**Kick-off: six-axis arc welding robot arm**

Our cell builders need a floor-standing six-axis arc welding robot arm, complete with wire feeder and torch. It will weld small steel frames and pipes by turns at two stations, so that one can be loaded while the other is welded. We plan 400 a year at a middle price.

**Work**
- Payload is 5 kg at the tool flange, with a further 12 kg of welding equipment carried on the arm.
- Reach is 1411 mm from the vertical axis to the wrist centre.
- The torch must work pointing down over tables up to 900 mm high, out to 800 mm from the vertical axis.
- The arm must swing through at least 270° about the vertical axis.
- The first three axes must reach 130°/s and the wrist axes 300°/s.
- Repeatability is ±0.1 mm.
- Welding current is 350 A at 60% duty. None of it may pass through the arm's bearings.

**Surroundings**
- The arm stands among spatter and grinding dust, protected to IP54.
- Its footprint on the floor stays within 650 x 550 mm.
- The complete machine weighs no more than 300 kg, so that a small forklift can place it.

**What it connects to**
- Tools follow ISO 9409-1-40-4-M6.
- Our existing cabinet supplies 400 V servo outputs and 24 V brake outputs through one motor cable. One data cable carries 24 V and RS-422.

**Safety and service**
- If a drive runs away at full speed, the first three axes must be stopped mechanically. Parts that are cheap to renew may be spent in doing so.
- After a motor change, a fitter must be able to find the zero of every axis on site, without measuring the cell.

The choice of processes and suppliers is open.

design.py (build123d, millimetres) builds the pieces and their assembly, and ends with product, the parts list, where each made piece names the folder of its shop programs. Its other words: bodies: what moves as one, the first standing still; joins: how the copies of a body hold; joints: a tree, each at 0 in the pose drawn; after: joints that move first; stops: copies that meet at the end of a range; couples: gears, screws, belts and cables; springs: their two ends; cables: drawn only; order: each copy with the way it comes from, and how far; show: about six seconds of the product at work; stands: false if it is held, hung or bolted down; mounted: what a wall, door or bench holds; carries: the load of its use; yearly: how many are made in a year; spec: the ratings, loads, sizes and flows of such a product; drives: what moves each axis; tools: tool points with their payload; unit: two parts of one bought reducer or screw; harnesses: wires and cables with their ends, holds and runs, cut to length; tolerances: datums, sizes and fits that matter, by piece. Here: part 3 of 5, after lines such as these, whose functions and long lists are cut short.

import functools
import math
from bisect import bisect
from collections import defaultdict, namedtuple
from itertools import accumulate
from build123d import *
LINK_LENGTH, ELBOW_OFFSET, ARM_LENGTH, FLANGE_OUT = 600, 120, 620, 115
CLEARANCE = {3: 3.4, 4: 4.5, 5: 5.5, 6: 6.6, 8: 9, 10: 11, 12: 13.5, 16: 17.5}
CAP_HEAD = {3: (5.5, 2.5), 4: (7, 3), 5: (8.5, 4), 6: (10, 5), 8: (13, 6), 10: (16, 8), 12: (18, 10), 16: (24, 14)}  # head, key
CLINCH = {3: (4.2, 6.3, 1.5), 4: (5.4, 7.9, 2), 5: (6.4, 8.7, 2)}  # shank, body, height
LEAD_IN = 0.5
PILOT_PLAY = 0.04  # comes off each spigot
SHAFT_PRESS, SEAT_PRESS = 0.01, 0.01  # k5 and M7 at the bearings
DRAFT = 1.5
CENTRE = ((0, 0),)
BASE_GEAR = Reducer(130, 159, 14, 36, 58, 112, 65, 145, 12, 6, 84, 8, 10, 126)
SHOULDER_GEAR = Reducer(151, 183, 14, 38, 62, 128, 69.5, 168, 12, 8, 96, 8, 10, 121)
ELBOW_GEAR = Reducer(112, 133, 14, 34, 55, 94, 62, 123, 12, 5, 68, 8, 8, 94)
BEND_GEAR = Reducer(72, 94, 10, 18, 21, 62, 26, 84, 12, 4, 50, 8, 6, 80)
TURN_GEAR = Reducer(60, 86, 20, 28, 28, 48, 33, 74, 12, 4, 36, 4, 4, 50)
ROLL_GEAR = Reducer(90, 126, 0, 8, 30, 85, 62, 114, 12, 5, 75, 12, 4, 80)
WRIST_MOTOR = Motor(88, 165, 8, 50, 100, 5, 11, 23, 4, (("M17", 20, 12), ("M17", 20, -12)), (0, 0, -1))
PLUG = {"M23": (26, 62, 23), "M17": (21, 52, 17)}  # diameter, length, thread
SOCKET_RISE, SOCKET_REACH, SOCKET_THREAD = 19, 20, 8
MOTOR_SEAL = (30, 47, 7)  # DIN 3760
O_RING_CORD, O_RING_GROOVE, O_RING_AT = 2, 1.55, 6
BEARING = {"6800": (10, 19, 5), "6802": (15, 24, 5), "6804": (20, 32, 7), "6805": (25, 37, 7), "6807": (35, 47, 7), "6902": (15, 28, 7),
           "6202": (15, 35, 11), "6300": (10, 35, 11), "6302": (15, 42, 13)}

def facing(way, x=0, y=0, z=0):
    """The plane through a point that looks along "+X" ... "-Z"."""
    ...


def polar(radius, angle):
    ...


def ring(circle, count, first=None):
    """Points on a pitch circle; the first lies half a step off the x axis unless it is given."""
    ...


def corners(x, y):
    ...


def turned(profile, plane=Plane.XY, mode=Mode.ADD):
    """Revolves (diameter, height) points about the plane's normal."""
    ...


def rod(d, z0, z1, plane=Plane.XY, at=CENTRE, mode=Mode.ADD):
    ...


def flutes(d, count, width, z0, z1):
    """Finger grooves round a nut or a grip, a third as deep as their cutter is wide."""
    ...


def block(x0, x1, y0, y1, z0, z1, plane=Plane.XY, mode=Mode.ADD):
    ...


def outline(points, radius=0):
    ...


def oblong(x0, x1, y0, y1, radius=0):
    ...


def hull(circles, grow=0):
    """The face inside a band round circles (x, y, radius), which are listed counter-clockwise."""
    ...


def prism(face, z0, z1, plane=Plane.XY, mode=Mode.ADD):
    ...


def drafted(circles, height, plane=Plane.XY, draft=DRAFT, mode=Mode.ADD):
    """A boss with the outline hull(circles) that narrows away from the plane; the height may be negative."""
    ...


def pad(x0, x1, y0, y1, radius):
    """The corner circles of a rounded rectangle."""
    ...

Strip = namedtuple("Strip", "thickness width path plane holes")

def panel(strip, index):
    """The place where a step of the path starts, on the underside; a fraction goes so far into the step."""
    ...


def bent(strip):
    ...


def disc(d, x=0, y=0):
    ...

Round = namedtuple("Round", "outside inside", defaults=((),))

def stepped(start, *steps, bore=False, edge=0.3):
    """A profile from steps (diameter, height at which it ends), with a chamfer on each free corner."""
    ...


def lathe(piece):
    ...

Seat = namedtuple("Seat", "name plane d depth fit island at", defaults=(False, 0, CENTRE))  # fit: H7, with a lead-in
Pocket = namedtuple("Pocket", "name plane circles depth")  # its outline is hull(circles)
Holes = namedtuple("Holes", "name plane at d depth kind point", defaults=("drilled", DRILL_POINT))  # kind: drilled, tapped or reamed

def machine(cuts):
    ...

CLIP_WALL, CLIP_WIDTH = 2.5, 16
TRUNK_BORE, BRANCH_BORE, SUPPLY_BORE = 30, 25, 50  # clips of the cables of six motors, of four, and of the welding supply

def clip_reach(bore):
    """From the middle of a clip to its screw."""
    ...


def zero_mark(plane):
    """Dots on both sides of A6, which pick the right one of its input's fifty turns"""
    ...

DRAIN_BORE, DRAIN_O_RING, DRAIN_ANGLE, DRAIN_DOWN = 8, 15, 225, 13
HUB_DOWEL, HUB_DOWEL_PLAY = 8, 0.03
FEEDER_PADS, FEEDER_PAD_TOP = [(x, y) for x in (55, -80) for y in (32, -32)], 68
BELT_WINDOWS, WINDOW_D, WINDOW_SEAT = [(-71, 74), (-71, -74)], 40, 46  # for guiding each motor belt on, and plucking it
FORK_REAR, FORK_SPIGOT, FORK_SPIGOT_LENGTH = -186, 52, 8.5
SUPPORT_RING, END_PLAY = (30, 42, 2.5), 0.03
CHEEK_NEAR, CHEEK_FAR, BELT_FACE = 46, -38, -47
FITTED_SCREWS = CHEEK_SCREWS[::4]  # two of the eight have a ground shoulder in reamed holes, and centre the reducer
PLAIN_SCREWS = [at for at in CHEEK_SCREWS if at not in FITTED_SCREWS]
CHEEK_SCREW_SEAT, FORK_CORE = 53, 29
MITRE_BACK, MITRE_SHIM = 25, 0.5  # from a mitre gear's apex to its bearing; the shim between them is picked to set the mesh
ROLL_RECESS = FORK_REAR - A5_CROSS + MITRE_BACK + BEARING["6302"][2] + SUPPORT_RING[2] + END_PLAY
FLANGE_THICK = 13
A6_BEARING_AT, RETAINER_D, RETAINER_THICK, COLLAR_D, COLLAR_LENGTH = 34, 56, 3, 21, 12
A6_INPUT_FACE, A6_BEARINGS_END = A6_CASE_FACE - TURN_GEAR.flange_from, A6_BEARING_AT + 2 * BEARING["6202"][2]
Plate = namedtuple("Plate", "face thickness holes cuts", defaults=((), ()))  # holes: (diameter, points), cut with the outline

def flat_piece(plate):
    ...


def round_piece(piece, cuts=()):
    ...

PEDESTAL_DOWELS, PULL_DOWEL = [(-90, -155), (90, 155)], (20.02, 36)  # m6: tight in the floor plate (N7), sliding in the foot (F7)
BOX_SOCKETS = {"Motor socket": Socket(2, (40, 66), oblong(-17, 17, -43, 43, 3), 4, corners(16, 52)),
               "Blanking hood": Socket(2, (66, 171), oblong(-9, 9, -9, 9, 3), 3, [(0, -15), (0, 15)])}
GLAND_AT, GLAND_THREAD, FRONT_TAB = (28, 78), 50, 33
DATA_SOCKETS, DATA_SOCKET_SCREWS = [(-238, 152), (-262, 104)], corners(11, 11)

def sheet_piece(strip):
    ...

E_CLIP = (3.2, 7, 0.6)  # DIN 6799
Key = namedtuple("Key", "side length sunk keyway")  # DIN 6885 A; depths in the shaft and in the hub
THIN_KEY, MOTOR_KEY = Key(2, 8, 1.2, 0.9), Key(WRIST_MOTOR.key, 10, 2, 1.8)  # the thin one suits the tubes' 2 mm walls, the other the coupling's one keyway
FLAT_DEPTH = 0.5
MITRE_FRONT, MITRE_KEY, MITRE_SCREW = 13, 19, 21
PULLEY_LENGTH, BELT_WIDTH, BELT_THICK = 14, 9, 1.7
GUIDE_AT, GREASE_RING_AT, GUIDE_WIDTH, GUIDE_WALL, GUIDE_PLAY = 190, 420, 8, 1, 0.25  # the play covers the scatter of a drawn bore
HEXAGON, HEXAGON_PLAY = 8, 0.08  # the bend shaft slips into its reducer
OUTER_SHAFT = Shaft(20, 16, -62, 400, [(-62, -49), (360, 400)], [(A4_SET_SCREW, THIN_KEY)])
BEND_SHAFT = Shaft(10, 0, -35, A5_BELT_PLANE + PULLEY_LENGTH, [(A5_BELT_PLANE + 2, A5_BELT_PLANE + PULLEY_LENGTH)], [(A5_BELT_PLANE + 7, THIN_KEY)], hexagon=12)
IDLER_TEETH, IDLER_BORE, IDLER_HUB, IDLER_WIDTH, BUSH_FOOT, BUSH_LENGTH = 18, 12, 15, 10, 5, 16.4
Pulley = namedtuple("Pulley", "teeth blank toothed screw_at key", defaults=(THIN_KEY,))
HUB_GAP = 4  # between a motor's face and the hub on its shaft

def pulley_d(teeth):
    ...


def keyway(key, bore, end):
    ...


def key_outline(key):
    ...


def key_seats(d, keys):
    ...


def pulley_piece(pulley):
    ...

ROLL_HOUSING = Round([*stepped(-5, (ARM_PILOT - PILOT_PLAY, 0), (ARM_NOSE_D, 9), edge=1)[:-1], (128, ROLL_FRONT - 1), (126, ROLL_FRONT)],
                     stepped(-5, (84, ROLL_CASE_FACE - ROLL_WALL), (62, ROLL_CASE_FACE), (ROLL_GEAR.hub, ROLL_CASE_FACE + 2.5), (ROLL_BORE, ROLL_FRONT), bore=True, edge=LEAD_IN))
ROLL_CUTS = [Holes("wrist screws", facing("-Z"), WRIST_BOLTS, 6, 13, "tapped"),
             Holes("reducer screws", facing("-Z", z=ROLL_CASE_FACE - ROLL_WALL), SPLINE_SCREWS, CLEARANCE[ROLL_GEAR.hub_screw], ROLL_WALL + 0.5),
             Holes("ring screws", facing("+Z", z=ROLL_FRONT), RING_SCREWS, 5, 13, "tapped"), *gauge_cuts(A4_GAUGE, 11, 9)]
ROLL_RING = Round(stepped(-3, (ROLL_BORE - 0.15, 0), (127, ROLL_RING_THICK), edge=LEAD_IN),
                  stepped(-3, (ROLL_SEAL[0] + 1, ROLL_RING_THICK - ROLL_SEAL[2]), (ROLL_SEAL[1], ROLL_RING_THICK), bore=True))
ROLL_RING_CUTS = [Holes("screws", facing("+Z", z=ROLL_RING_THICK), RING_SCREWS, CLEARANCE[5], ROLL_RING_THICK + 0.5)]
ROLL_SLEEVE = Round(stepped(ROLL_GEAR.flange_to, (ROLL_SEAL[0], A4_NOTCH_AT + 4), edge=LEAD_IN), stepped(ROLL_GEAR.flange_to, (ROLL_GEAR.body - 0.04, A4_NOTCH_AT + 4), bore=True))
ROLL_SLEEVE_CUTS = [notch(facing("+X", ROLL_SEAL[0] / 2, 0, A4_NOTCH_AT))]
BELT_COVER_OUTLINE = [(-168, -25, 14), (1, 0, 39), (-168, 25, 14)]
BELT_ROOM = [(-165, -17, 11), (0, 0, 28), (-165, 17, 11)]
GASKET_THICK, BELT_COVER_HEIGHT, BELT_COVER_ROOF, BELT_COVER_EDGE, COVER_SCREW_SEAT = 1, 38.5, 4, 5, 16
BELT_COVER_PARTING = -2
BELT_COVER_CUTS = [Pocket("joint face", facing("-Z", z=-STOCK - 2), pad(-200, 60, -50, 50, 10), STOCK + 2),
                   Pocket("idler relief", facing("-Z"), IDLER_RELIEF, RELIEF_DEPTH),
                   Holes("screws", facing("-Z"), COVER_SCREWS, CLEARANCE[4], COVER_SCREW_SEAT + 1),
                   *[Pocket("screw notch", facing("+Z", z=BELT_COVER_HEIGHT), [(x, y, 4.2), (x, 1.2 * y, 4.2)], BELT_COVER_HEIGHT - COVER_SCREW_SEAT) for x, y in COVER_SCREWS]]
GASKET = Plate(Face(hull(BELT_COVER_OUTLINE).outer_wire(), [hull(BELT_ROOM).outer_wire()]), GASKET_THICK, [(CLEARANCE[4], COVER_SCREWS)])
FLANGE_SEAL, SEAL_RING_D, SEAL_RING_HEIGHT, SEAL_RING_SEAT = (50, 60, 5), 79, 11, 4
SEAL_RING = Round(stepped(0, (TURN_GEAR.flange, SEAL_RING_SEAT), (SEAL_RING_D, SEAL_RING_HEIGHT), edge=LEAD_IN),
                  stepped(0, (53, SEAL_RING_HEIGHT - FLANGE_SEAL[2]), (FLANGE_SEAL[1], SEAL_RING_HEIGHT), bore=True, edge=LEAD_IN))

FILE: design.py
SEAL_RING_CUTS = [Seat("screw notches", facing("+Z", z=SEAL_RING_HEIGHT), 8, SEAL_RING_HEIGHT - SEAL_RING_SEAT, at=ring(TURN_GEAR.circle, TURN_GEAR.count)),
                  Holes("screws", facing("+Z", z=SEAL_RING_SEAT), ring(TURN_GEAR.circle, TURN_GEAR.count), CLEARANCE[4], SEAL_RING_SEAT + 0.5),
                  zero_mark(facing("+X", SEAL_RING_D / 2, 0, 8))]

# Tool flange to ISO 9409-1-40-4-M6; the 50 h8 rim stands 7 mm clear of the seal ring
TOOL_CIRCLE, TOOL_RIM, TOOL_RECESS, RECESS_DEPTH = 40, 50, 25, 6.5
TOOL_PIN = [(TOOL_CIRCLE / 2, 0)]
FLANGE_SCREWS, FLANGE_SCREW_SEAT, FLANGE_SPIGOT = [polar(TURN_GEAR.hub_circle / 2, 90 * k + side * 15) for k in (1, 2, 3) for side in (1, -1)], 8.5, 20
TOOL_FLANGE = Round(stepped(-3, (FLANGE_SPIGOT - PILOT_PLAY, 0), (TOOL_RIM - 0.03, FLANGE_THICK), edge=LEAD_IN),
                    stepped(-3, (12, FLANGE_THICK - RECESS_DEPTH), (TOOL_RECESS, FLANGE_THICK), bore=True))
FLANGE_TOP = facing("+Z", z=FLANGE_THICK)
TOOL_FLANGE_CUTS = [Seat("counterbores", FLANGE_TOP, 7.5, FLANGE_THICK - FLANGE_SCREW_SEAT, at=FLANGE_SCREWS),
                    Holes("screws", FLANGE_TOP, FLANGE_SCREWS, CLEARANCE[4], FLANGE_THICK + 0.5),
                    Holes("tool screws", FLANGE_TOP, ring(TOOL_CIRCLE, 4), 6, FLANGE_THICK + 2, "tapped"),
                    Holes("tool pin", FLANGE_TOP, TOOL_PIN, 6, 7, "reamed"), zero_mark(facing("+X", TOOL_RIM / 2, 0, FLANGE_THICK - 3))]


def make_roll_housing():
    return round_piece(ROLL_HOUSING, ROLL_CUTS)


def make_roll_ring():
    """Holds the seal of A4."""
    return round_piece(ROLL_RING, ROLL_RING_CUTS)


def make_roll_sleeve():
    """Turns with the fork, as the track of the seal and of the feeler."""
    return round_piece(ROLL_SLEEVE, ROLL_SLEEVE_CUTS)


def belt_cover_form(circles, top, draft, edge):
    with BuildPart() as form:
        drafted(circles, top - BELT_COVER_PARTING, facing("+Z", z=BELT_COVER_PARTING), draft)
        fillet(form.faces().sort_by(Axis.Z)[-1].edges(), edge)
    return form.part


def belt_cover_skin():
    return belt_cover_form(BELT_COVER_OUTLINE, BELT_COVER_HEIGHT, 1.1, BELT_COVER_EDGE)

def belt_cover_room():
    return belt_cover_form(BELT_ROOM, BELT_COVER_HEIGHT - BELT_COVER_ROOF, DRAFT, 2)


def make_belt_cover():
    with BuildPart() as part:
        add(belt_cover_skin())
        add(belt_cover_room(), mode=Mode.SUBTRACT)
        machine(BELT_COVER_CUTS)
    return part.part


def make_cover_gasket():
    return flat_piece(GASKET)


def make_seal_ring():
    return round_piece(SEAL_RING, SEAL_RING_CUTS)


def make_tool_flange():
    return round_piece(TOOL_FLANGE, TOOL_FLANGE_CUTS)


# ---------------------------------------------------------------- torch mount and feeder carrier
ADAPTER_LENGTH, ADAPTER_FLOOR, SENSOR_PILOT, SENSOR_SCREWS = 26, 11.5, 22, ring(64, 4, 0)
ADAPTER_D, ADAPTER_SKIRT = 78, 5
ADAPTER = Round(stepped(-ADAPTER_SKIRT, (ADAPTER_D, ADAPTER_LENGTH), edge=LEAD_IN),
                stepped(-ADAPTER_SKIRT, (TOOL_RIM, 0), (16, ADAPTER_LENGTH - 4), (SENSOR_PILOT, ADAPTER_LENGTH), bore=True))
ADAPTER_TOP = facing("+Z", z=ADAPTER_LENGTH)
ADAPTER_CUTS = [Seat("counterbores", ADAPTER_TOP, 13, ADAPTER_LENGTH - ADAPTER_FLOOR, at=ring(TOOL_CIRCLE, 4)),
                Holes("tool screws", ADAPTER_TOP, ring(TOOL_CIRCLE, 4), CLEARANCE[6], ADAPTER_LENGTH + 0.5),
                Holes("tool pin", facing("-Z"), TOOL_PIN, 6, 7, "reamed"), zero_mark(facing("+X", ADAPTER_D / 2, 0, -2)),
                Holes("sensor screws", ADAPTER_TOP, SENSOR_SCREWS, 5, 14, "tapped")]
SENSOR_AT, SENSOR_BODY, SENSOR_BOOT, SENSOR_LENGTH, SENSOR_FLOOR = FLANGE_OUT + ADAPTER_LENGTH, 52, 72, 93, 18
BRACKET_AT, BRACKET_THICK, BRACKET_WIDTH, BRACKET_RISE, BRACKET_END = SENSOR_AT + SENSOR_LENGTH, 16, 30, 111, 393
BRACKET_FOOT, BRACKET_CORNER, TORCH_OFFSET, TORCH_GRIP = -27, 12, 150, 38
TORCH_KEY = Key(6, 30, 3.5, 2.8)  # with the shoulder, it brings a new torch back to the same tool point
CLAMP_AT, CLAMP_D, CLAMP_LENGTH, CLAMP_SLIT = 346, 82, 48, 2
STEM_SCREWS, CLAMP_SCREWS = [(0, -16), (0, 16)], [12, 34]
TORCH_BRACKET = Plate(
    outline([(BRACKET_AT, BRACKET_FOOT), (BRACKET_AT + BRACKET_THICK, BRACKET_FOOT), (BRACKET_AT + BRACKET_THICK, BRACKET_RISE - BRACKET_THICK),
             (BRACKET_END, BRACKET_RISE - BRACKET_THICK), (BRACKET_END, BRACKET_RISE), (BRACKET_AT, BRACKET_RISE)]), BRACKET_WIDTH,
    cuts=[Holes("sensor screws", facing("-X", BRACKET_AT, 0, BRACKET_WIDTH / 2), [p[::-1] for p in STEM_SCREWS], CLEARANCE[6], BRACKET_THICK + 1),
          Holes("clamp screws", facing("+Y", CLAMP_AT, BRACKET_RISE, BRACKET_WIDTH / 2), [(x, 0) for x in CLAMP_SCREWS], CLEARANCE[6], BRACKET_THICK + 1)])
TORCH_CLAMP = Round(stepped(0, (CLAMP_D, CLAMP_LENGTH), edge=1.5), stepped(0, (TORCH_GRIP, CLAMP_LENGTH), bore=True, edge=1))
PINCH_SCREW = facing("+Y", 28, 14, CLAMP_LENGTH / 2)
CLAMP_CUTS = [Pocket("flat", facing("-Y", 0, BRACKET_RISE - TORCH_OFFSET - 3, CLAMP_LENGTH / 2), pad(-16, 16, -36, 36, 11), 3),
              Holes("bracket screws", facing("-Y", y=BRACKET_RISE - TORCH_OFFSET), [(0, z) for z in CLAMP_SCREWS], 6, 12, "tapped"),
              Seat("pinch spot face", PINCH_SCREW.offset(24), 14, 19),
              Seat("pinch counterbore", PINCH_SCREW.offset(5), 11, 5),
              Holes("pinch clearance", PINCH_SCREW, CENTRE, CLEARANCE[6], 13.5),
              Holes("pinch screw", PINCH_SCREW, CENTRE, 6, 28, "tapped")]
CARRIER_THICK, CARRIER_HALF, RAIL_SIDE, RAIL_Y, RAIL_ENDS = 6, 105, 25, 91, (-348, -20)
RAIL_SCREWS = [-334, -34]
CARRIER_TOP, CARRIER_REAR = FEEDER_PAD_TOP + CARRIER_THICK, -350
TAIL_END, TAIL_FAR, TAIL_NEAR = -472, -70, 42  # the plate's tail carries the supply's lines
GROMMET_AT, GROMMET_HOLE, GROMMET_BORE = (-419, -45), 28, 22
STUB_AT, STUB_LEAN, STUB_SCREWS = (-442, 5), 49, [(0, -24), (0, 24)]
GROMMET, STUB = Pos(*GROMMET_AT, FEEDER_PAD_TOP), Pos(*STUB_AT, CARRIER_TOP)
GUARD_FROM, GUARD_THICK, GUARD_SCREWS = -300, 4, [(-312, 7), (-312, 18)]
STAY_SCREWS, STAY_FROM, STAY_WIDTH, STAY_THICK, STAY_LEG = [(-314, 0), (-338, 0)], -302, 25, 4, 124
FEEDER_PLATE = Plate(
    (outline([(84, -CARRIER_HALF), (84, CARRIER_HALF), (CARRIER_REAR, CARRIER_HALF), (CARRIER_REAR, TAIL_NEAR), (TAIL_END, TAIL_NEAR), (TAIL_END, TAIL_FAR),
              (CARRIER_REAR, TAIL_FAR), (CARRIER_REAR, -CARRIER_HALF)], 3) - Pos(*STUB_AT) * hull([(-7, 0, 14), (14, 0, 14)])).face(), CARRIER_THICK,
    [(CLEARANCE[8], FEEDER_PADS), (GROMMET_HOLE, [GROMMET_AT])],
    [Holes("screws", facing("+Z", z=CARRIER_THICK), STAY_SCREWS + [(x, side * RAIL_Y) for x in RAIL_SCREWS for side in (1, -1)], 6, CARRIER_THICK + 2.5, "tapped"),
     Holes("terminal screws", facing("+Z", *STUB_AT, CARRIER_THICK), STUB_SCREWS, CLEARANCE[5], CARRIER_THICK + 1)])
RAIL_CUTS = [Holes("screws", facing("+Z", z=RAIL_SIDE), [(x, 0) for x in RAIL_SCREWS], CLEARANCE[6], RAIL_SIDE + 1),
             Holes("guard screws", facing("+Y", y=RAIL_SIDE / 2), [(x, -z) for x, z in GUARD_SCREWS], 5, 18, "tapped")]
# The guard stands on edge. Its tongue lies on the near rail, between plate and tray; its root curls round the supply's lines, and its blade sweeps up.
GUARD_ROOT, GUARD_CURL, GUARD_PLAY = 41, 45, 0.25
GUARD = Strip(GUARD_THICK, GUARD_ROOT, [53, (GUARD_CURL, 12), 16, (-GUARD_CURL, 12), 30, (-GUARD_CURL, 12), 12, (GUARD_CURL, 12), 5],
              Plane((GUARD_FROM, RAIL_Y + RAIL_SIDE / 2, CARRIER_TOP + GUARD_PLAY), x_dir=(-1, 0, 0), z_dir=(0, 1, 0)),
              [*[(0, disc(CLEARANCE[5], GUARD_FROM - x, z - GUARD_PLAY)) for x, z in GUARD_SCREWS],
               (0, oblong(-5, GUARD_FROM - RAIL_ENDS[0] + 2, RAIL_SIDE - 2 * GUARD_PLAY, GUARD_ROOT + 5, 2))])
GUARD_BLADE = outline([(0, 0), (107, 0), (230, 58), (162, 75), (0, GUARD_ROOT)])
STAY_CLIP = (STAY_LEG - 12, STAY_WIDTH / 2)
SLEEVE_STAY = Strip(STAY_THICK, STAY_WIDTH, [72, (114, 6), STAY_LEG], Plane((STAY_FROM, -STAY_WIDTH / 2, FEEDER_PAD_TOP), x_dir=(-1, 0, 0), z_dir=(0, 0, -1)),
                    [*[(0, disc(CLEARANCE[6], STAY_FROM - x, STAY_WIDTH / 2)) for x, _ in STAY_SCREWS], (2, disc(CLEARANCE[6], *STAY_CLIP))])


def make_sleeve_stay():
    """Takes the weight of the supply sleeve off the feeder's couplings."""
    return sheet_piece(SLEEVE_STAY)


def make_adapter():
    """The insulating flange: no screw or pin of the robot's side comes within 4 mm of metal on the torch's side."""
    return round_piece(ADAPTER, ADAPTER_CUTS)


def make_torch_bracket():
    with BuildPart() as part:
        add(flat_piece(TORCH_BRACKET))
        fillet(part.edges().filter_by(Axis.Z).sort_by_distance((BRACKET_AT, BRACKET_RISE))[0], BRACKET_CORNER)
    return part.part


def make_torch_clamp():
    with BuildPart() as part:
        lathe(TORCH_CLAMP)
        keyway(TORCH_KEY, TORCH_GRIP, CLAMP_LENGTH)
        machine(CLAMP_CUTS)
        block(0, CLAMP_D, -CLAMP_SLIT / 2, CLAMP_SLIT / 2, 0, CLAMP_LENGTH, mode=Mode.SUBTRACT)
    return part.part


def make_feeder_plate():
    return flat_piece(FEEDER_PLATE)


def make_feeder_rail():
    with BuildPart() as part:
        block(*RAIL_ENDS, -RAIL_SIDE / 2, RAIL_SIDE / 2, 0, RAIL_SIDE)
        machine(RAIL_CUTS)
    return part.part


def make_guard():
    with BuildPart() as part:
        bent(GUARD)
        prism(GUARD_BLADE, 0, GUARD_THICK, Plane(panel(GUARD, len(GUARD.path))))
    return part.part


# ---------------------------------------------------------------- standard parts
def hexagon(across):
    return outline([polar(across / math.sqrt(3), 60 * k) for k in range(6)])


def make_cap_screw(d, length):
    head, key = CAP_HEAD[d]
    with BuildPart() as part:
        turned([(0, -length), (0.8 * d, -length), (d, 0.1 * d - length), (d, 0), (head, 0), (head, 0.9 * d), (head - 0.2 * d, d), (0, d)])
        prism(hexagon(key), 0.45 * d, d, mode=Mode.SUBTRACT)
    return part.part


def make_button_screw(d, length):
    (head, key), height = {4: (7.6, 2.5), 5: (9.5, 3), 6: (10.5, 4)}[d], 0.55 * d
    with BuildPart() as part:
        turned([(0, -length), (d, -length), (d, 0), (head, 0), (head, 0.15 * height), (0.86 * head, 0.55 * height), (0.48 * head, height), (0, height)])
        prism(hexagon(key), 0.2 * d, height, mode=Mode.SUBTRACT)
    return part.part


def make_clinch_nut(d):
    shank, body, height = CLINCH[d]
    return round_piece(Round([(shank, -0.9), (shank, 0), (body, 0), (body, height)], [(d, -0.9), (d, height)]))


def make_set_screw(d, length):
    with BuildPart() as part:
        turned([(0, -length), (0.8 * d, -length), (d, 0.1 * d - length), (d, 0), (0, 0)])
        prism(hexagon(d / 2), -0.4 * length, 0, mode=Mode.SUBTRACT)
    return part.part


def make_nut(d, across, height):
    with BuildPart() as part:
        prism(hexagon(across), 0, height)
        turned([(d, 0), (across, 0), (1.17 * across, 0.1 * height), (1.17 * across, 0.9 * height), (across, height), (d, height)], mode=Mode.INTERSECT)
    return part.part


def make_lock_nut():
    with BuildPart() as part:
        add(make_nut(6, 10, 5.2))
        turned([(6, 5.2), (9.4, 5.2), (9.4, 6.3), (8, 7), (6, 7)])
    return part.part


WASHERS = {5: (5.3, 10, 1), 6: (6.4, 12, 1.6), 8: (8.4, 16, 1.6), 10: (10.5, 20, 2)}  # ISO 7089, 300 HV
SHOULDER_LENGTH, SHOULDER_THREAD = 10, 9.5  # ISO 7379, 6 mm on M5
BUSH_D, BUSH_FLANGE = 9, 2


def make_fitted_screw():
    with BuildPart() as part:
        lathe(Round(stepped(-SHOULDER_LENGTH - SHOULDER_THREAD, (5, -SHOULDER_LENGTH), (5.97, 0), (10, 4.5), edge=0.4)))
        prism(hexagon(3), 2, 4.5, mode=Mode.SUBTRACT)
    return part.part


def make_key(key):
    return flat_piece(Plate(hull(key_outline(key)), key.side))


def make_e_clip():
    bore, d, thick = E_CLIP
    with BuildPart() as part:
        rod(d, 0, thick)
        rod(bore, 0, thick, mode=Mode.SUBTRACT)
        block(0, d, -0.42 * bore, 0.42 * bore, 0, thick, mode=Mode.SUBTRACT)
    return part.part


def make_guide_ring(bore):
    with BuildPart() as part:
        add(make_ring(bore - 2 * GUIDE_WALL, bore - GUIDE_PLAY, GUIDE_WIDTH))
        block(0, bore, -0.25, 0.25, 0, GUIDE_WIDTH, mode=Mode.SUBTRACT)
    return part.part


def make_window_plug():
    with BuildPart() as part:
        lathe(Round(stepped(-7, (WINDOW_D + 0.4, 0), (WINDOW_D + 5, 2), edge=0.8)))
        rod(WINDOW_D - 6, -7, -1, mode=Mode.SUBTRACT)
    return part.part


def make_insulating_bush():
    return round_piece(Round(stepped(0.2 - TRAY_THICK, (BUSH_D - 0.2, 0), (16, BUSH_FLANGE)), stepped(0.2 - TRAY_THICK, (6.2, BUSH_FLANGE), bore=True)))


def make_pin(d, start, end):
    return round_piece(Round(stepped(start, (d, end), edge=d / 10)))


def make_diamond_pin():
    """Its head is relieved toward the carrier's pilot, so that it only clocks the link arm."""
    with BuildPart() as part:
        add(make_pin(HUB_DOWEL, 0, 2 * HUB_DOWEL))
        head = disc(HUB_DOWEL - HUB_DOWEL_PLAY) & outline([(3, 0), (0, 5.6), (-3, 0), (0, -5.6)])
        prism(disc(HUB_DOWEL + 4) - head, HUB_DOWEL, 2 * HUB_DOWEL, mode=Mode.SUBTRACT)
    return part.part


def make_pull_dowel():
    """Its thread takes the puller."""
    d, length = PULL_DOWEL
    return round_piece(Round(stepped(-length, (d, 0), edge=1)), [Holes("thread", Plane.XY, CENTRE, 10, 18, "tapped")])


def make_filler_plug():
    with BuildPart() as part:
        lathe(Round(stepped(-10, (10, 0), (22, 3), edge=0.8)))
        prism(hexagon(6), -3, 3, mode=Mode.SUBTRACT)
    return part.part


def make_ring(bore, d, width):
    return round_piece(Round(stepped(0, (d, width), edge=0.25), stepped(0, (bore, width), bore=True, edge=0.25)))


def make_bearing_ring(number, outer):
    bore, d, width = BEARING[number]
    split = bore + 0.32 * (d - bore)
    return make_ring(split + 0.1, d, width) if outer else make_ring(bore, split, width)


def make_lip_seal(bore, d, width):
    with BuildPart() as part:
        turned([(bore, 1), (bore + 3, 1), (bore + 3, width - 2), (d - 3, width - 2), (d - 3, 0), (d - 1, 0), (d, 0.5), (d, width), (bore + 1, width), (bore, 2.5)])
    return part.part


def make_grommet():
    return round_piece(Round(stepped(-4, (GROMMET_HOLE + 3, 0), (GROMMET_HOLE, CARRIER_THICK), (GROMMET_HOLE + 8, CARRIER_THICK + 4), edge=1),
                             stepped(-4, (GROMMET_BORE, CARRIER_THICK + 4), bore=True, edge=1)))


def make_clip(bore):
    """A cushioned P-clip on its screw hole; the cables run along y."""
    centre = Plane((-clip_reach(bore), 0, bore / 2 + CLIP_WALL), x_dir=(1, 0, 0), z_dir=(0, 1, 0))
    with BuildPart() as part:
        rod(bore + 2 * CLIP_WALL - 0.2, -CLIP_WIDTH / 2, CLIP_WIDTH / 2, centre)
        block(-clip_reach(bore), 7, -CLIP_WIDTH / 2, CLIP_WIDTH / 2, 0, CLIP_WALL)
        rod(bore, -CLIP_WIDTH / 2, CLIP_WIDTH / 2, centre, mode=Mode.SUBTRACT)
        rod(CLEARANCE[6], 0, CLIP_WALL, mode=Mode.SUBTRACT)
    return part.part


# ---------------------------------------------------------------- servo motors
CENTRE_THREAD, PINION_FLOOR = 16, 12  # for the screw that holds a pinion on its shaft
SEAL_WASHER = (6.7, 10, 1)  # under that screw's head, it shuts the way from the oil to the keyway


def motor_sockets(motor):
    """The shoulders of the power and the resolver socket, looking along their plugs."""
    way = Vector(motor.plug_way).normalized()
    return [Plane(Vector(motor.side / 2 + SOCKET_RISE, side, motor.length - back) + way * SOCKET_REACH, x_dir=(1, 0, 0), z_dir=way) for _, back, side in motor.sockets]


def rotor_steps(motor, gap=0):
    """Journal, magnet drum, brake disc and resolver rotor"""
    d, s, n = motor.shaft + 1 + gap / 10, motor.side, motor.length
    drums = [(round(0.5 * s), round(0.14 * n), round(0.56 * n)), (round(0.6 * s), round(0.68 * n), round(0.72 * n)), (round(0.3 * s), round(0.86 * n), round(0.93 * n))]
    return [(d, -3), *[p for w, a, b in drums for p in ((d, a - gap / 2), (w + gap, a - gap / 2), (w + gap, b + gap / 2), (d, b + gap / 2))], (d, n - 6 + gap), (0, n - 6 + gap)]


def make_motor(motor):
    half, notch, end_shield = motor.side / 2, ring(motor.circle, 4)[0][0] - CAP_HEAD[motor.screw][0] / 2 - 1, round(0.76 * motor.length)
    with BuildPart() as part:
        with BuildSketch(Plane.XY.offset(motor.flange)):
            RectangleRounded(motor.side - 4, motor.side - 4, 8)
        extrude(amount=end_shield - motor.flange)
        prism(oblong(-half, half, -half, half, 8), end_shield, motor.length)
        chamfer(part.faces().sort_by(Axis.Z)[-1].edges(), 3)
        with BuildSketch(Plane.XY.offset(motor.flange)):
            with GridLocations(2 * notch + 40, 2 * notch + 40, 2, 2):
                RectangleRounded(40, 40, CAP_HEAD[motor.screw][0] / 2 + 1)
        extrude(amount=motor.length, mode=Mode.SUBTRACT)
        with BuildSketch(Plane.XY.offset(round(0.2 * motor.length)), Plane.XY.offset(round(0.56 * motor.length))):
            Rectangle(motor.side, motor.side)
            Rectangle(motor.side - 6, motor.side - 6, mode=Mode.SUBTRACT)
        extrude(amount=1.5, mode=Mode.SUBTRACT)
        with BuildSketch(Plane.XY.offset(round(0.88 * motor.length))):  # seam of the resolver's cover
            Rectangle(motor.side + 2, motor.side + 2)
            Rectangle(motor.side - 2, motor.side - 2, mode=Mode.SUBTRACT)
        extrude(amount=1, mode=Mode.SUBTRACT)
        for x, y in corners(half - 8, notch - 7):  # its sunk screws
            head = facing("+Z", x, y, motor.length)
            turned([(0, 0), (7, 0), (7, -3.5), (5.5, -3.5), (5.5, -0.5), (0, -0.5)], head, Mode.SUBTRACT)
            prism(hexagon(2.5), -2.5, 0, head, Mode.SUBTRACT)
        prism(oblong(-half, half, -half, half, 7), 0, motor.flange)
        lathe(Round(stepped(-3, (motor.pilot - PILOT_PLAY, 1), edge=LEAD_IN)))
        if motor != WRIST_MOTOR:
            lathe(Round(stepped(motor.length - 2, (44, motor.length + 5), (36, motor.length + 17), edge=2)))  # cap of the hand release
            block(-11, 11, -1.2, 1.2, motor.length + 14, motor.length + 17, mode=Mode.SUBTRACT)
        rod(CLEARANCE[motor.screw], 0, motor.flange, at=ring(motor.circle, 4), mode=Mode.SUBTRACT)
        for (kind, back, side), plane in zip(motor.sockets, motor_sockets(motor)):
            d, _, thread = PLUG[kind]
            foot = facing("+X", half, side, motor.length - back)
            prism(oblong(-d / 2 - 1, d / 2 + 1, -d / 2 - 1, d / 2 + 1, 3), -14, 3, foot)
            turned([(0, 0), (d, 0), (d, SOCKET_RISE + d / 2 - 3), (d - 6, SOCKET_RISE + d / 2), (0, SOCKET_RISE + d / 2)], foot)
            turned([(0, -SOCKET_REACH), (d - 2, -SOCKET_REACH), (d - 2, 0), (thread, 0), (thread, SOCKET_THREAD), (0, SOCKET_THREAD)], plane)
        turned([(0, -3), *rotor_steps(motor, 1)], mode=Mode.SUBTRACT)
    return part.part


def make_rotor(motor):
    with BuildPart() as part:
        turned([(0, -motor.shaft_length), (motor.shaft - 1, -motor.shaft_length), (motor.shaft, 0.5 - motor.shaft_length), (motor.shaft, -3), *rotor_steps(motor)])
        block(-motor.shaft / 2 - 0.4 * motor.key, 0, -motor.key / 2, motor.key / 2, 2 - motor.shaft_length, -6)  # key to DIN 6885
        if motor != WRIST_MOTOR:
            rod(6, -motor.shaft_length, CENTRE_THREAD - motor.shaft_length, mode=Mode.SUBTRACT)  # DIN 332 D M6
    return part.part


def make_plug(kind):
    d, length, thread = PLUG[kind]
    with BuildPart() as part:
        lathe(Round(stepped(0, (d, 18), (d - 3, 22), (d - 1, length - 18), (d - 6, length - 14), (d - 3, length), edge=0.8)))
        rod(thread, 0, SOCKET_THREAD + 1, mode=Mode.SUBTRACT)
    return part.part


# ---------------------------------------------------------------- reducers and mitre gears
def carrier_profile(gear, gap=0):
    """The output's outside, with the track of its main bearing."""
    a, b = gear.case - 9 - gap / 2, gear.case - 3 + gap / 2
    return [(gear.hub + gap, 0), (gear.hub + gap, a), (gear.hub + 5 + gap, a), (gear.hub + 5 + gap, b), (gear.hub + gap, b), (gear.hub + gap, gear.case + 1)]


def make_torus(bore, cord):
    with BuildPart() as part:
        Torus((bore + cord) / 2, cord / 2)
    return part.part


def make_o_ring(gear):
    return make_torus(gear.body - 2 * O_RING_GROOVE, O_RING_CORD)


# The units of A4 and A5 are sealed and greased for life, and each carries its wave generator on two ball bearings of its own,
# one in the input cover and one in the output: diameter of the journals, thickness of the cover, and where the generator ends.
ROLL_INPUT, BEND_INPUT = (30, 12, 32), (15, 2, 16)
ROLL_NECK, ROLL_FLOOR, ROLL_O_RING, ROLL_HUB, BEND_BOSS = 74, 16, 66, 10, 3


def make_reducer_case(gear):
    steps = [(gear.body - PILOT_PLAY, gear.flange_from), (gear.flange, gear.flange_to)] + [(gear.body, gear.case)] * (gear.case > gear.flange_to)
    with BuildPart() as part:
        lathe(Round(stepped(0, *steps, edge=LEAD_IN)))
        turned([(0, 0), *carrier_profile(gear, 0.1), (0, gear.case + 1)], mode=Mode.SUBTRACT)
        turned([(gear.body + d, O_RING_AT + z) for d, z in corners(2 * O_RING_GROOVE, 0.7 * O_RING_CORD)], mode=Mode.SUBTRACT)
        rod(CLEARANCE[gear.screw], gear.flange_from, gear.flange_to, at=ring(gear.circle, gear.count), mode=Mode.SUBTRACT)
        if gear == BEND_GEAR:
            journal, cover, _ = BEND_INPUT
            turned([(journal + 0.06, -BEND_BOSS), (28, -BEND_BOSS), (28, 0), (gear.hub + 1, 0), (gear.hub + 1, cover), (journal + 0.06, cover)])
    return part.part


def roll_neck(gap=0):
    """The fixed part inside the turning body, with the track of the crossed roller bearing."""
    gear = ROLL_GEAR._replace(hub=ROLL_NECK)
    return [(0, ROLL_FLOOR + 0.5 - 5 * gap), (ROLL_NECK + gap, ROLL_FLOOR + 0.5 - 5 * gap), *carrier_profile(gear, gap)[1:], (0, gear.case + 1)]


def make_roll_output():
    gear = ROLL_GEAR
    with BuildPart() as part:
        lathe(Round(stepped(0, (gear.flange, gear.flange_to), (gear.body, gear.case), edge=LEAD_IN),
                    stepped(0, (FORK_SPIGOT, ROLL_RECESS), (ROLL_INPUT[0] + 0.06, gear.case), bore=True, edge=LEAD_IN)))
        turned(roll_neck(0.1), mode=Mode.SUBTRACT)
        turned([(ROLL_O_RING + O_RING_CORD + d, z) for d, z in corners(1.4 * O_RING_CORD, O_RING_GROOVE)], mode=Mode.SUBTRACT)
        rod(CLEARANCE[gear.screw], 0, gear.flange_to, at=ring(gear.circle, gear.count), mode=Mode.SUBTRACT)
    return part.part


def make_roll_case():
    gear, (journal, cover, _) = ROLL_GEAR, ROLL_INPUT
    with BuildPart() as part:
        turned(roll_neck())
        lathe(Round(stepped(gear.case + 0.5, (gear.hub - PILOT_PLAY, gear.length), edge=LEAD_IN)))
        rod(INPUT_HEAD[gear][0] + 0.2, 0, gear.length - cover, mode=Mode.SUBTRACT)
        rod(journal + 0.06, 0, gear.length, mode=Mode.SUBTRACT)
        rod(gear.hub_screw, gear.length - HUB_THREAD[gear], gear.length, at=HUB_POINTS[gear], mode=Mode.SUBTRACT)
    return part.part


HUB_POINTS = {**{gear: ring(gear.hub_circle, gear.hub_count) for gear in (BASE_GEAR, SHOULDER_GEAR, ELBOW_GEAR, ROLL_GEAR)}, BEND_GEAR: PLAIN_SCREWS, TURN_GEAR: FLANGE_SCREWS}
HUB_THREAD = {BASE_GEAR: 22, SHOULDER_GEAR: 22, ELBOW_GEAR: 17, ROLL_GEAR: 10, BEND_GEAR: 11, TURN_GEAR: 9}
INPUT_HEAD = {**dict.fromkeys((BASE_GEAR, SHOULDER_GEAR, ELBOW_GEAR), (20, 30)), ROLL_GEAR: (61, 17), BEND_GEAR: (38, 16), TURN_GEAR: (36, 18)}  # pinion or wave generator


SHOULDER_SUNK = SHOULDER_LENGTH - CHEEK_SCREW_SEAT + CHEEK_NEAR + 0.5


def make_reducer_output(gear):
    with BuildPart() as part:
        end = gear.hub - PILOT_PLAY
        turned([(0, 0), *carrier_profile(gear), (end, gear.case + 1), (end, gear.length - LEAD_IN), (end - 2 * LEAD_IN, gear.length), (0, gear.length)])
        rod(INPUT_HEAD[gear][0] + 0.2, 0, INPUT_HEAD[gear][1] + 1, mode=Mode.SUBTRACT)
        rod(gear.hub_screw, gear.length - HUB_THREAD[gear], gear.length, at=HUB_POINTS[gear], mode=Mode.SUBTRACT)
        if gear == BASE_GEAR:
            rod(DRAIN_BORE, 0, gear.length, mode=Mode.SUBTRACT)  # the carrier's centre hole, which is open to the gearing
        if gear in (SHOULDER_GEAR, ELBOW_GEAR):
            rod(HUB_DOWEL, gear.length - HUB_DOWEL, gear.length, at=[(gear.hub_circle / 2, 0)], mode=Mode.SUBTRACT)
        if gear == BEND_GEAR:
            journal, cover, top = BEND_INPUT
            rod(gear.hub, 0, cover + 0.5, mode=Mode.SUBTRACT)
            rod(journal + 0.06, 0, top + 6.1, mode=Mode.SUBTRACT)
            rod(6, gear.length - SHOULDER_SUNK, gear.length, at=FITTED_SCREWS, mode=Mode.SUBTRACT)
            rod(5, gear.length - SHOULDER_SUNK - SHOULDER_THREAD - 0.5, gear.length, at=FITTED_SCREWS, mode=Mode.SUBTRACT)
        if gear == TURN_GEAR:
            rod(FLANGE_SPIGOT, gear.length - 4, gear.length, mode=Mode.SUBTRACT)
    return part.part


def make_input_pinion(gear, motor, reach):
    """Drawn from the motor's face, reach away from the reducer."""
    d, depth = INPUT_HEAD[gear]
    with BuildPart() as part:
        lathe(Round(stepped(-reach - depth, (d, -motor.shaft_length - 6), (MOTOR_SEAL[0], -HUB_GAP), edge=1)))
        rod(motor.shaft, -motor.shaft_length, 0, mode=Mode.SUBTRACT)
        rod(CLEARANCE[6], -reach - depth, 0, mode=Mode.SUBTRACT)
        rod(10.5, -reach - depth, -motor.shaft_length - PINION_FLOOR, mode=Mode.SUBTRACT)
        block(-motor.shaft / 2 - 2.8, 0, -motor.key / 2, motor.key / 2, -motor.shaft_length, 0, mode=Mode.SUBTRACT)
    return part.part


def make_roll_generator():
    (journal, _, start), (d, depth), end = ROLL_INPUT, INPUT_HEAD[ROLL_GEAR], ROLL_GEAR.length + ROLL_HUB
    with BuildPart() as part:
        lathe(Round(stepped(FORK_SPIGOT_LENGTH + 1, (journal, start), (d, start + depth + 0.9), (journal, end)), stepped(FORK_SPIGOT_LENGTH + 1, (OUTER_SHAFT.d, end), bore=True)))
        block(OUTER_SHAFT.d / 2 - FLAT_DEPTH, OUTER_SHAFT.d / 2 + 1, -4, 4, start, end - 1)
        rod(4, 0, journal, facing("+X", z=end - ROLL_HUB / 2), mode=Mode.SUBTRACT)
    return part.part


def make_bend_generator():
    (journal, cover, top), d = BEND_INPUT, INPUT_HEAD[BEND_GEAR][0]
    with BuildPart() as part:
        lathe(Round(stepped(-BEND_BOSS, (journal, cover + 0.1), (d, top), (journal, top + 6))))
        turned([(0, -BEND_BOSS), (BEND_SHAFT.d + 2, -BEND_BOSS), (BEND_SHAFT.d + 0.04, 1 - BEND_BOSS), (BEND_SHAFT.d + 0.04, 3.5), (0, 8.5)], mode=Mode.SUBTRACT)
        prism(hexagon(HEXAGON), 0, top, mode=Mode.SUBTRACT)
    return part.part


def make_a6_input():
    """Drawn from the wrist centre."""
    d, depth = INPUT_HEAD[TURN_GEAR]
    with BuildPart() as part:
        lathe(Round(stepped(MITRE_FRONT, (15 + SHAFT_PRESS, A6_BEARINGS_END + COLLAR_LENGTH), (20, A6_INPUT_FACE + 1), (d, A6_INPUT_FACE + depth))))
        block(7.5 - FLAT_DEPTH, 8, -5, 5, MITRE_FRONT, MITRE_BACK - 1, mode=Mode.SUBTRACT)
        machine(key_seats(15, [(MITRE_KEY, THIN_KEY)]))
    return part.part


MITRE_MODULE, MITRE_TEETH, MITRE_SPIRAL, MITRE_BACKLASH = 1.5, 20, 35, 0.08  # ground spiral teeth, for 9.4 m/s at the pitch circle
MITRE_LEAD = -180  # a left-hand gear screws itself into mesh on this lead
MITRES = {"Mitre gear 10": (10, "right"), "Right mitre gear 15": (15, "right"), "Mitre gear 15": (15, "left")}  # bore and hand


def make_mitre_gear(name):
    """Its apex is the origin; the teeth are involutes on the back cone."""
    bore, hand = MITRES[name]
    pitch, lean = MITRE_MODULE * MITRE_TEETH / 2, math.sqrt(0.5)
    back, toe = pitch / lean, 0.74
    involute = lambda r: math.tan(a := math.acos(min(back * math.cos(math.radians(20)) / r, 1))) - a
    half = lambda r: (math.pi * MITRE_MODULE - MITRE_BACKLASH) / 4 / back + involute(back) - involute(r)
    flank = [(r * math.cos(half(r)) - back, r * math.sin(half(r))) for r in (back + MITRE_MODULE * k for k in (-1.6, -0.7, -0.2, 0.4, 1))]
    heel = [Vector(pitch + u * lean, w, pitch - u * lean) for u, w in flank + [(u, -w) for u, w in flank[::-1]]]
    root_d, root_z = 2 * (pitch - 1.25 * MITRE_MODULE * lean), pitch + 1.25 * MITRE_MODULE * lean
    middle, twist = (toe + 1) / 2, math.degrees(math.tan(math.radians(MITRE_SPIRAL)) / lean) * (1 if hand == "right" else -1)
    with BuildPart() as part:
        turned([(bore, root_z * toe), (root_d * toe, root_z * toe), (root_d, root_z), (24, root_z + 1.7), (24, MITRE_BACK - 1),
                (bore + 2.8, MITRE_BACK - 1), (bore + 2.8, MITRE_BACK - MITRE_SHIM), (bore, MITRE_BACK - MITRE_SHIM)])
        tooth = Solid.make_loft([Rot(0, 0, twist * math.log(size / middle)) * Wire.make_polygon([p * size for p in heel]) for size in (toe + 0.01, middle, 0.99)])
        add([Rot(0, 0, 360 * k / MITRE_TEETH) * tooth for k in range(MITRE_TEETH)])
        rod(4, 0, 13, facing("+X", z=MITRE_SCREW), mode=Mode.SUBTRACT)
        keyway(THIN_KEY, bore, MITRE_BACK)
    return part.part


def make_shim(bore):
    return flat_piece(Plate(disc(bore + 3), MITRE_SHIM, [(bore + 0.1, CENTRE)]))


def make_support_ring():
    bore, d, width = SUPPORT_RING
    return make_ring(bore, d - 0.1, width)


def make_idler_wheel():
    blank = Round(stepped(0, (pulley_d(IDLER_TEETH), IDLER_WIDTH)), stepped(0, (IDLER_HUB + 0.1, IDLER_WIDTH), bore=True))
    return pulley_piece(Pulley(IDLER_TEETH, blank, (0, IDLER_WIDTH), None))


def make_belt(teeth, centres, *idlers):
    """The belt's back; its teeth lie in the pulleys' grooves"""
    wheels = [(x, 0, pulley_d(teeth) / 2) for x in (0, centres)] + [(centres + x, y, pulley_d(IDLER_TEETH) / 2) for x, y in idlers]
    with BuildPart() as part:
        prism(hull(wheels, BELT_THICK), -BELT_WIDTH / 2, BELT_WIDTH / 2)
        prism(hull(wheels), -BELT_WIDTH / 2, BELT_WIDTH / 2, mode=Mode.SUBTRACT)
    return part.part


# ---------------------------------------------------------------- sockets of the box
MOTOR_SOCKET_BACK, HOUSING_HEIGHT, HOOD_HEIGHT = 14, 20, 44  # size 16B, low build

HOOD_GLAND = Plane(Pos(0, 38, HOUSING_HEIGHT + 19) * Rot(0, 0, -50) * facing("+Y", y=44).location)  # M25, slanting to the rear
GLAND_LENGTH, GLAND_NECK = 20, 10


def socket_flange(name, x, y):
    prism(oblong(-x, x, -y, y, 4), 0, 4)
    rod(CLEARANCE[BOX_SOCKETS[name].screw], 0, 4, at=BOX_SOCKETS[name].screws, mode=Mode.SUBTRACT)


def make_motor_socket():
    """On the box's slanting roof; the column's front stop sweeps over its hood."""
    with BuildPart() as part:
        socket_flange("Motor socket", 22, 58)
        prism(oblong(-21.5, 21.5, -46.5, 46.5, 3), 4, HOUSING_HEIGHT)
        prism(oblong(-16, 16, -42, 42, 3), -MOTOR_SOCKET_BACK, 0)
    return part.part


def make_motor_hood():
    """Round-shouldered, with its gland at the far end."""
    flank = [(21.5, HOUSING_HEIGHT), (21, HOUSING_HEIGHT + 26), (10, HOUSING_HEIGHT + HOOD_HEIGHT)]
    with BuildPart() as part:
        prism(outline([*flank, *[(-x, z) for x, z in flank[::-1]]]), -46.5, 46.5, Plane.XZ)
        fillet(part.edges().filter_by(Axis.Y).sort_by(Axis.Z)[2:], 12)
        fillet([edge for end in part.faces().filter_by(Axis.Y) for edge in end.edges().sort_by(Axis.Z)[1:]], 3)
        rod(6, -24, 24, Plane.YZ, [(y, HOUSING_HEIGHT + 6) for y in (-30, 30)])
        prism(hexagon(30), -24, -16, HOOD_GLAND)
        turned([(0, -44), (25, -44), (25, -20), (29, -20), (29, -4), (24, 0), (0, 0)], HOOD_GLAND)
    return part.part


def make_blanking_hood():
    """Shuts the spare cut-out for a positioner's socket."""
    with BuildPart() as part:
        prism(oblong(-12.5, 12.5, -11.5, 11.5, 3), 4, 28)
        drafted(pad(-14, 14, -12, 12, 4), 44, facing("+Z", z=28), 1)
        chamfer(part.faces().sort_by(Axis.Z)[-1].edges(), 2.5)
        socket_flange("Blanking hood", 14, 20)
        prism(oblong(-9, 9, -9, 9, 3), 0, 68, mode=Mode.SUBTRACT)
    return part.part


def make_cable_gland():
    """It parts, so no plug has to pass. Its slit insert seals each cable and grips its bared screen all round, and the teeth of its nut
    cut through the box's coat."""
    return round_piece(Round(stepped(-GLAND_NECK, (GLAND_THREAD, 0), (62, 5), (56, GLAND_LENGTH), edge=1), stepped(-GLAND_NECK, (TRUNK_BORE, GLAND_LENGTH), bore=True, edge=2)))


DATA_SOCKET_HEIGHT, DATA_SOCKET_BACK = 14, 12
DATA_PLUG_LENGTH, DATA_PLUG_TURN = 106, 25


def make_data_socket():
    with BuildPart() as part:
        prism(oblong(-15, 15, -15, 15, 3), 0, 3)
        lathe(Round(stepped(-DATA_SOCKET_BACK, (20, 1), (24.5, DATA_SOCKET_HEIGHT), (23, DATA_SOCKET_HEIGHT + SOCKET_THREAD))))
        rod(CLEARANCE[3], 0, 3, at=DATA_SOCKET_SCREWS, mode=Mode.SUBTRACT)
    return part.part


def make_data_plug():
    """Coupling ring, oblong shell with its side covers and latch, tapered neck and gland."""
    shell = Plane.XY.rotated((0, 0, DATA_PLUG_TURN))
    with BuildPart() as part:
        lathe(Round(stepped(0, (30, 11), (24, 90), (29, DATA_PLUG_LENGTH - 4), (20, DATA_PLUG_LENGTH), edge=1.5)))
        prism(oblong(-14, 14, -20, 20, 3), 12, 56, shell)
        prism(oblong(-15.5, 15.5, -12, 12, 1), 17, 52, shell)
        prism(oblong(-16, 16, -22, 22, 4), 56, 61, shell)
        loft([shell.offset(61) * oblong(-14, 14, -19, 19, 5), shell.offset(80) * oblong(-13, 13, -13, 13, 10)])
        prism(outline([(19, 12), (19, 34), (23, 34), (28, 14), (28, 0), (24, 0), (24, 12)]), -9, 9, Plane(shell.location * Plane.YZ.location))
        prism(hexagon(30), 82, 92, shell)
        rod(23, 0, SOCKET_THREAD + 1, mode=Mode.SUBTRACT)
    return part.part


def make_socket_cap():
    """Shuts the probe's socket, and hangs on a cord when it is off."""
    with BuildPart() as part:
        lathe(Round(stepped(0, (26, 12), (18, 18), (30, 25), edge=1)))
        flutes(30, 16, 3, 18, 25)
        rod(23, 0, SOCKET_THREAD + 1, mode=Mode.SUBTRACT)
    return part.part


# ---------------------------------------------------------------- wire feeder, collision sensor and torch
TRAY_AT, TRAY_THICK = FEEDER_PAD_TOP + CARRIER_THICK + RAIL_SIDE, 4
FEEDER_FRONT, FEEDER_REAR, FEEDER_NEAR, FEEDER_SPLIT, FEEDER_FAR, FEEDER_TOP = -50, -320, 100, -30, -100, 298
FEEDER_FOOT, DRIVE_FRONT = TRAY_AT + TRAY_THICK, -86
TORCH_SOCKET = facing("+X", DRIVE_FRONT, -64, 220)
FEEDER_KNOBS = [facing("+X", FEEDER_FRONT - 4, 35, z) for z in (272, 232)]
REMOTE_SOCKET = facing("+X", FEEDER_FRONT - 4, 45, 190)
# The supply's couplings: place, diameter and pitch of the thread, length. The wire comes from a drum, in line with the drive rolls.
Inlet = namedtuple("Inlet", "piece plane thread pitch length grip", defaults=(SOCKET_THREAD,))
FEEDER_INLETS = {"control": Inlet("Feeder plug", facing("-X", FEEDER_REAR, 70, 188), PLUG["M23"][2], 1, PLUG["M23"][1]),
                 "gas": Inlet("Gas coupling", facing("-X", FEEDER_REAR, 70, 128), 13.2, 1.34, 40),  # G1/4
                 "current": Inlet("Current plug", facing("-X", FEEDER_REAR, STUB.position.Y, 124), 13, 4, 60, 16),
                 "wire": Inlet("Wire coupling", facing("-X", FEEDER_REAR, TORCH_SOCKET.origin.Y, TORCH_SOCKET.origin.Z), 12, 1, 30)}
EURO_THREAD, EURO_LENGTH = 28, 190
CUFF_LENGTH, CUFF_BORE = 75, 35  # the hose's conduit ends inside the cuffs
FEEDER_SCREWS = [(-62, 122), (-88, 114), (-292, 116), (-62, 212)]


def make_feeder_case():
    with BuildPart() as hood:
        prism(outline([(-238, 296), (-392, 384), (-424, 346), (-450, 284), (-396, 252), (-238, 252)]), -FEEDER_SPLIT, -FEEDER_FAR - 20, Plane.XZ)
        fillet(hood.edges().filter_by(Axis.Y).sort_by(Axis.Z)[-1], 14)
        for y in (FEEDER_SPLIT, FEEDER_FAR + 20):  # seam of its lid
            prism(hull([(-323, 280, 0.8), (-431, 334, 0.8)]), -y - 1, 1 - y, Plane.XZ, Mode.SUBTRACT)
    with BuildPart() as part:
        block(FEEDER_REAR, FEEDER_FRONT, FEEDER_SPLIT, FEEDER_NEAR, FEEDER_FOOT, FEEDER_TOP)
        fillet(part.edges().filter_by(Axis.X).group_by(Axis.Z)[-1], 4)
        block(FEEDER_FRONT - 4, FEEDER_FRONT, FEEDER_SPLIT + 3, FEEDER_NEAR - 3, FEEDER_FOOT + 3, FEEDER_TOP - 3, mode=Mode.SUBTRACT)
        block(FEEDER_REAR, DRIVE_FRONT, FEEDER_FAR, FEEDER_SPLIT, FEEDER_FOOT, FEEDER_TOP - 14)  # wire drive
        louvre = outline([(FEEDER_NEAR - 1, 0), (FEEDER_NEAR + 3.5, 0), (FEEDER_NEAR + 3, 2.5), (FEEDER_NEAR - 1, 7)])
        add([Solid.extrude(Plane.YZ.offset(x) * Pos(0, 138 + 10.5 * k) * louvre, (-46, 0, 0)) for x in (-96, -168, -240) for k in range(7)])
        rod(5, -FEEDER_NEAR, 10 - FEEDER_NEAR, Plane.XZ, FEEDER_SCREWS, Mode.SUBTRACT)
        for z in (146, 186):
            rod(8, z, z + 20, at=[(FEEDER_FRONT - 3, FEEDER_NEAR)])  # hinges of the side door
        prism(oblong(-20, 20, -20, 20, 4), 0, 3, REMOTE_SOCKET)
        rod(5, 3, 5, REMOTE_SOCKET, corners(15.5, 15.5))
        turned([(24, 3), (30, 3), (30, 14), (24, 14)], REMOTE_SOCKET)
        add(hood.part)
        rod(20, 0, 8, facing("+X", FEEDER_FRONT - 4, 35, 140))
        prism(oblong(-24, 12, 110, 140, 2), 0, 1.5, facing("+X", FEEDER_FRONT - 4))  # blanking plate
        turned([(0, 0), (16, 0), (16, 3), (12, 3), (12, 12), (0, 12)], facing("-X", FEEDER_REAR, 80, 240))  # fuse holder
        for plane, d in (*[(plane, 6) for plane in FEEDER_KNOBS], (TORCH_SOCKET, EURO_THREAD)):
            rod(d, 0, SOCKET_THREAD, plane)
        for inlet in FEEDER_INLETS.values():
            rod(inlet.thread, 0, inlet.grip, inlet.plane)
    return part.part


def make_feeder_tray():
    with BuildPart() as part:
        prism(oblong(*RAIL_ENDS, -CARRIER_HALF - 1, CARRIER_HALF + 1, 5), TRAY_AT, FEEDER_FOOT)
        rod(BUSH_D, TRAY_AT, FEEDER_FOOT, at=[(x, side * RAIL_Y) for x in RAIL_SCREWS for side in (1, -1)], mode=Mode.SUBTRACT)
    return part.part


def make_feeder_knob():
    with BuildPart() as part:
        turned([(5.95, 0.5), (36, 0.5), (36, 3), (24, 4), (20, 20), (0, 20), (0, SOCKET_THREAD), (5.95, SOCKET_THREAD)])
    return part.part


def make_supply_coupling(line, d, tail):
    inlet = FEEDER_INLETS[line]
    with BuildPart() as part:
        lathe(Round(stepped(0, (d, 0.6 * inlet.length), (tail, inlet.length), edge=1)))
        rod(inlet.thread, 0, inlet.grip + 1, mode=Mode.SUBTRACT)
    return part.part


STUB_AXIS, STUB_BELOW, STUB_ABOVE, STUB_FLANGE = Plane.XY.rotated((0, -STUB_LEAN, 0)), 48, 67, 9
STUB_OUTLET = Plane(STUB_AXIS.location * facing("+X", 22, 0, 16).location)


def make_current_terminal():
    """Leads the welding current through the feeder plate: the cable comes from below, and a short tail leaves its insulating cap for the feeder."""
    with BuildPart() as part:
        turned([(0, -20), (30, -20), (36, STUB_ABOVE - 3), (31, STUB_ABOVE), (0, STUB_ABOVE)], STUB_AXIS)
        split(bisect_by=Plane.XY)
        turned([(0, -STUB_BELOW), (21, -STUB_BELOW), (26, 6 - STUB_BELOW), (26, 20), (0, 20)], STUB_AXIS)
        prism(hull([(-10, 0, 17), (*STUB_SCREWS[0], 6), (14, 0, 17), (*STUB_SCREWS[1], 6)]), 0, STUB_FLANGE)
        rod(19, -20, 0, STUB_OUTLET)
        rod(5, 0, STUB_FLANGE, at=STUB_SCREWS, mode=Mode.SUBTRACT)
    return part.part


def make_cuff(d):
    """A soft rubber kink guard, which bends with the hose."""
    with BuildPart() as part:
        turned([(CUFF_BORE, 0), (d - 1, 0), (d, LEAD_IN), (d, CUFF_LENGTH), (d - 3, CUFF_LENGTH), (CUFF_BORE, CUFF_LENGTH - 25)])
    return part.part


def make_torch_plug():
    """Euro connector of the torch hose, with its kink guard."""
    with BuildPart() as part:
        lathe(Round(stepped(0, (34, 52), (54, 92), (46, 150), (41, EURO_LENGTH), edge=2)))
        flutes(54, 10, 8, 52, 92)
        rod(EURO_THREAD, 0, SOCKET_THREAD + 1, mode=Mode.SUBTRACT)
    return part.part


def make_sensor_body():
    with BuildPart() as part:
        lathe(Round(stepped(-3, (SENSOR_PILOT - PILOT_PLAY, 0), (80, SENSOR_BODY), edge=1)))
        rod(CLEARANCE[5], 0, SENSOR_BODY, at=SENSOR_SCREWS, mode=Mode.SUBTRACT)
        rod(9.5, SENSOR_FLOOR, SENSOR_BODY, at=SENSOR_SCREWS, mode=Mode.SUBTRACT)
    return part.part


SWITCH_HEIGHT = 28
SENSOR_SWITCH = facing("+Y", 0, 40.5 + SWITCH_HEIGHT, SENSOR_BODY + 5)


def make_sensor_boot():
    with BuildPart() as part:
        turned([(30, SENSOR_BODY), (78, SENSOR_BODY), (80, SENSOR_BOOT - 6), (76, SENSOR_BOOT), (30, SENSOR_BOOT)])
        prism(oblong(-13, 13, SENSOR_BODY + 2, SENSOR_BOOT - 2, 3), -44, -37.5, Plane.XZ)
        turned([(0, -SWITCH_HEIGHT), (40, -SWITCH_HEIGHT), (40, -6), (30, 0), (0, 0)], SENSOR_SWITCH)
        rod(9.5, SENSOR_BODY, SENSOR_BOOT, at=SENSOR_SCREWS, mode=Mode.SUBTRACT)
    return part.part


def make_sensor_stem():
    with BuildPart() as part:
        lathe(Round(stepped(SENSOR_BODY, (30, SENSOR_BOOT), (46, SENSOR_BOOT + 5), (54, SENSOR_LENGTH), edge=1)))
        flutes(54, 8, 11, SENSOR_BOOT + 5, SENSOR_LENGTH)
        rod(6, SENSOR_LENGTH - 12, SENSOR_LENGTH, at=STEM_SCREWS, mode=Mode.SUBTRACT)
    return part.part


TORCH_REAR, NECK_FROM, NECK_STRAIGHT, NECK_RADIUS, NECK_ANGLE, NECK_D, WIRE_BORE = 306, 396, 148, 120, 22, 16, 5
NOZZLE_LENGTH = 92
NOZZLE = Pos(0, -NECK_RADIUS, NECK_FROM + NECK_STRAIGHT) * Rot(NECK_ANGLE, 0, 0) * Pos(0, NECK_RADIUS, 0)


def make_torch_body():
    with BuildPart() as part:
        lathe(Round(stepped(TORCH_REAR, (46, CLAMP_AT - 24), (44, CLAMP_AT), (TORCH_GRIP, NECK_FROM), edge=LEAD_IN), [(WIRE_BORE, TORCH_REAR), (WIRE_BORE, NECK_FROM)]))
        flutes(44, 12, 5, CLAMP_AT - 22, CLAMP_AT - 5)
        prism(hull(key_outline(TORCH_KEY), -0.01), 0, TORCH_KEY.side, facing("-X", TORCH_KEY.sunk - TORCH_GRIP / 2, 0, CLAMP_AT + CLAMP_LENGTH / 2))
    return part.part


def make_torch_neck():
    with BuildPart() as part:
        with BuildSketch(Plane.XY.offset(NECK_FROM)):
            Circle(NECK_D / 2)
            Circle(WIRE_BORE / 2, mode=Mode.SUBTRACT)
        extrude(amount=NECK_STRAIGHT)
        revolve(part.faces().sort_by(Axis.Z)[-1], Axis((0, -NECK_RADIUS, NECK_FROM + NECK_STRAIGHT), (1, 0, 0)), NECK_ANGLE)
    return part.part


def make_torch_nozzle():
    """Gas nozzle with the contact tip inside."""
    with BuildPart() as part:
        turned([(WIRE_BORE, 0), (23, 0), (25, 2), (25, 10), (24, 11), (24, 66), (18, NOZZLE_LENGTH), (15, NOZZLE_LENGTH), (19, 64), (19, 30),
                (8, 30), (8, 84), (5, NOZZLE_LENGTH - 2), (1.4, NOZZLE_LENGTH - 2), (1.4, 40), (WIRE_BORE, 36)])
    return part.part


# ---------------------------------------------------------------- where each copy goes, in the order of assembly
PLACES, BODIES, JOINS = defaultdict(list), defaultdict(list), []


def point(place, x=0, y=0, z=0):
    return [round(v, 3) for v in (place * Pos(x, y, z)).position]


def way(place, x=0, y=0, z=1):
    return [round(v, 6) for v in ((place * Pos(x, y, z)).position - place.position).normalized()]


def on(frame, plane):
    return frame * plane.location


def last(piece):
    return f"{piece}-{len(PLACES[piece])}"


def copy(piece, body, place):
    PLACES[piece].append(place)
    BODIES[body].append(last(piece))
    return last(piece)


def put(names, direction, travel=60):
    return {"put": names, "from": direction, "travel": travel}


def fit(piece, body, place, side=1, travel=60, press=None):
    """A step that brings one copy in along its own z axis."""
    name = copy(piece, body, place)
    if press:
        JOINS.append([name, press, "press"])
    return put([name], way(place, z=side), travel)


def screws(d, length, body, place, at=CENTRE, lift=0, kind="Screw"):
    """Each goes in with medium threadlocker, which also seals holes that pass through. Those of the reducers are grade 12.9."""
    return put([copy(f"{kind} M{d}x{length}", body, place * Pos(x, y, lift)) for x, y in at], way(place), length + 2)
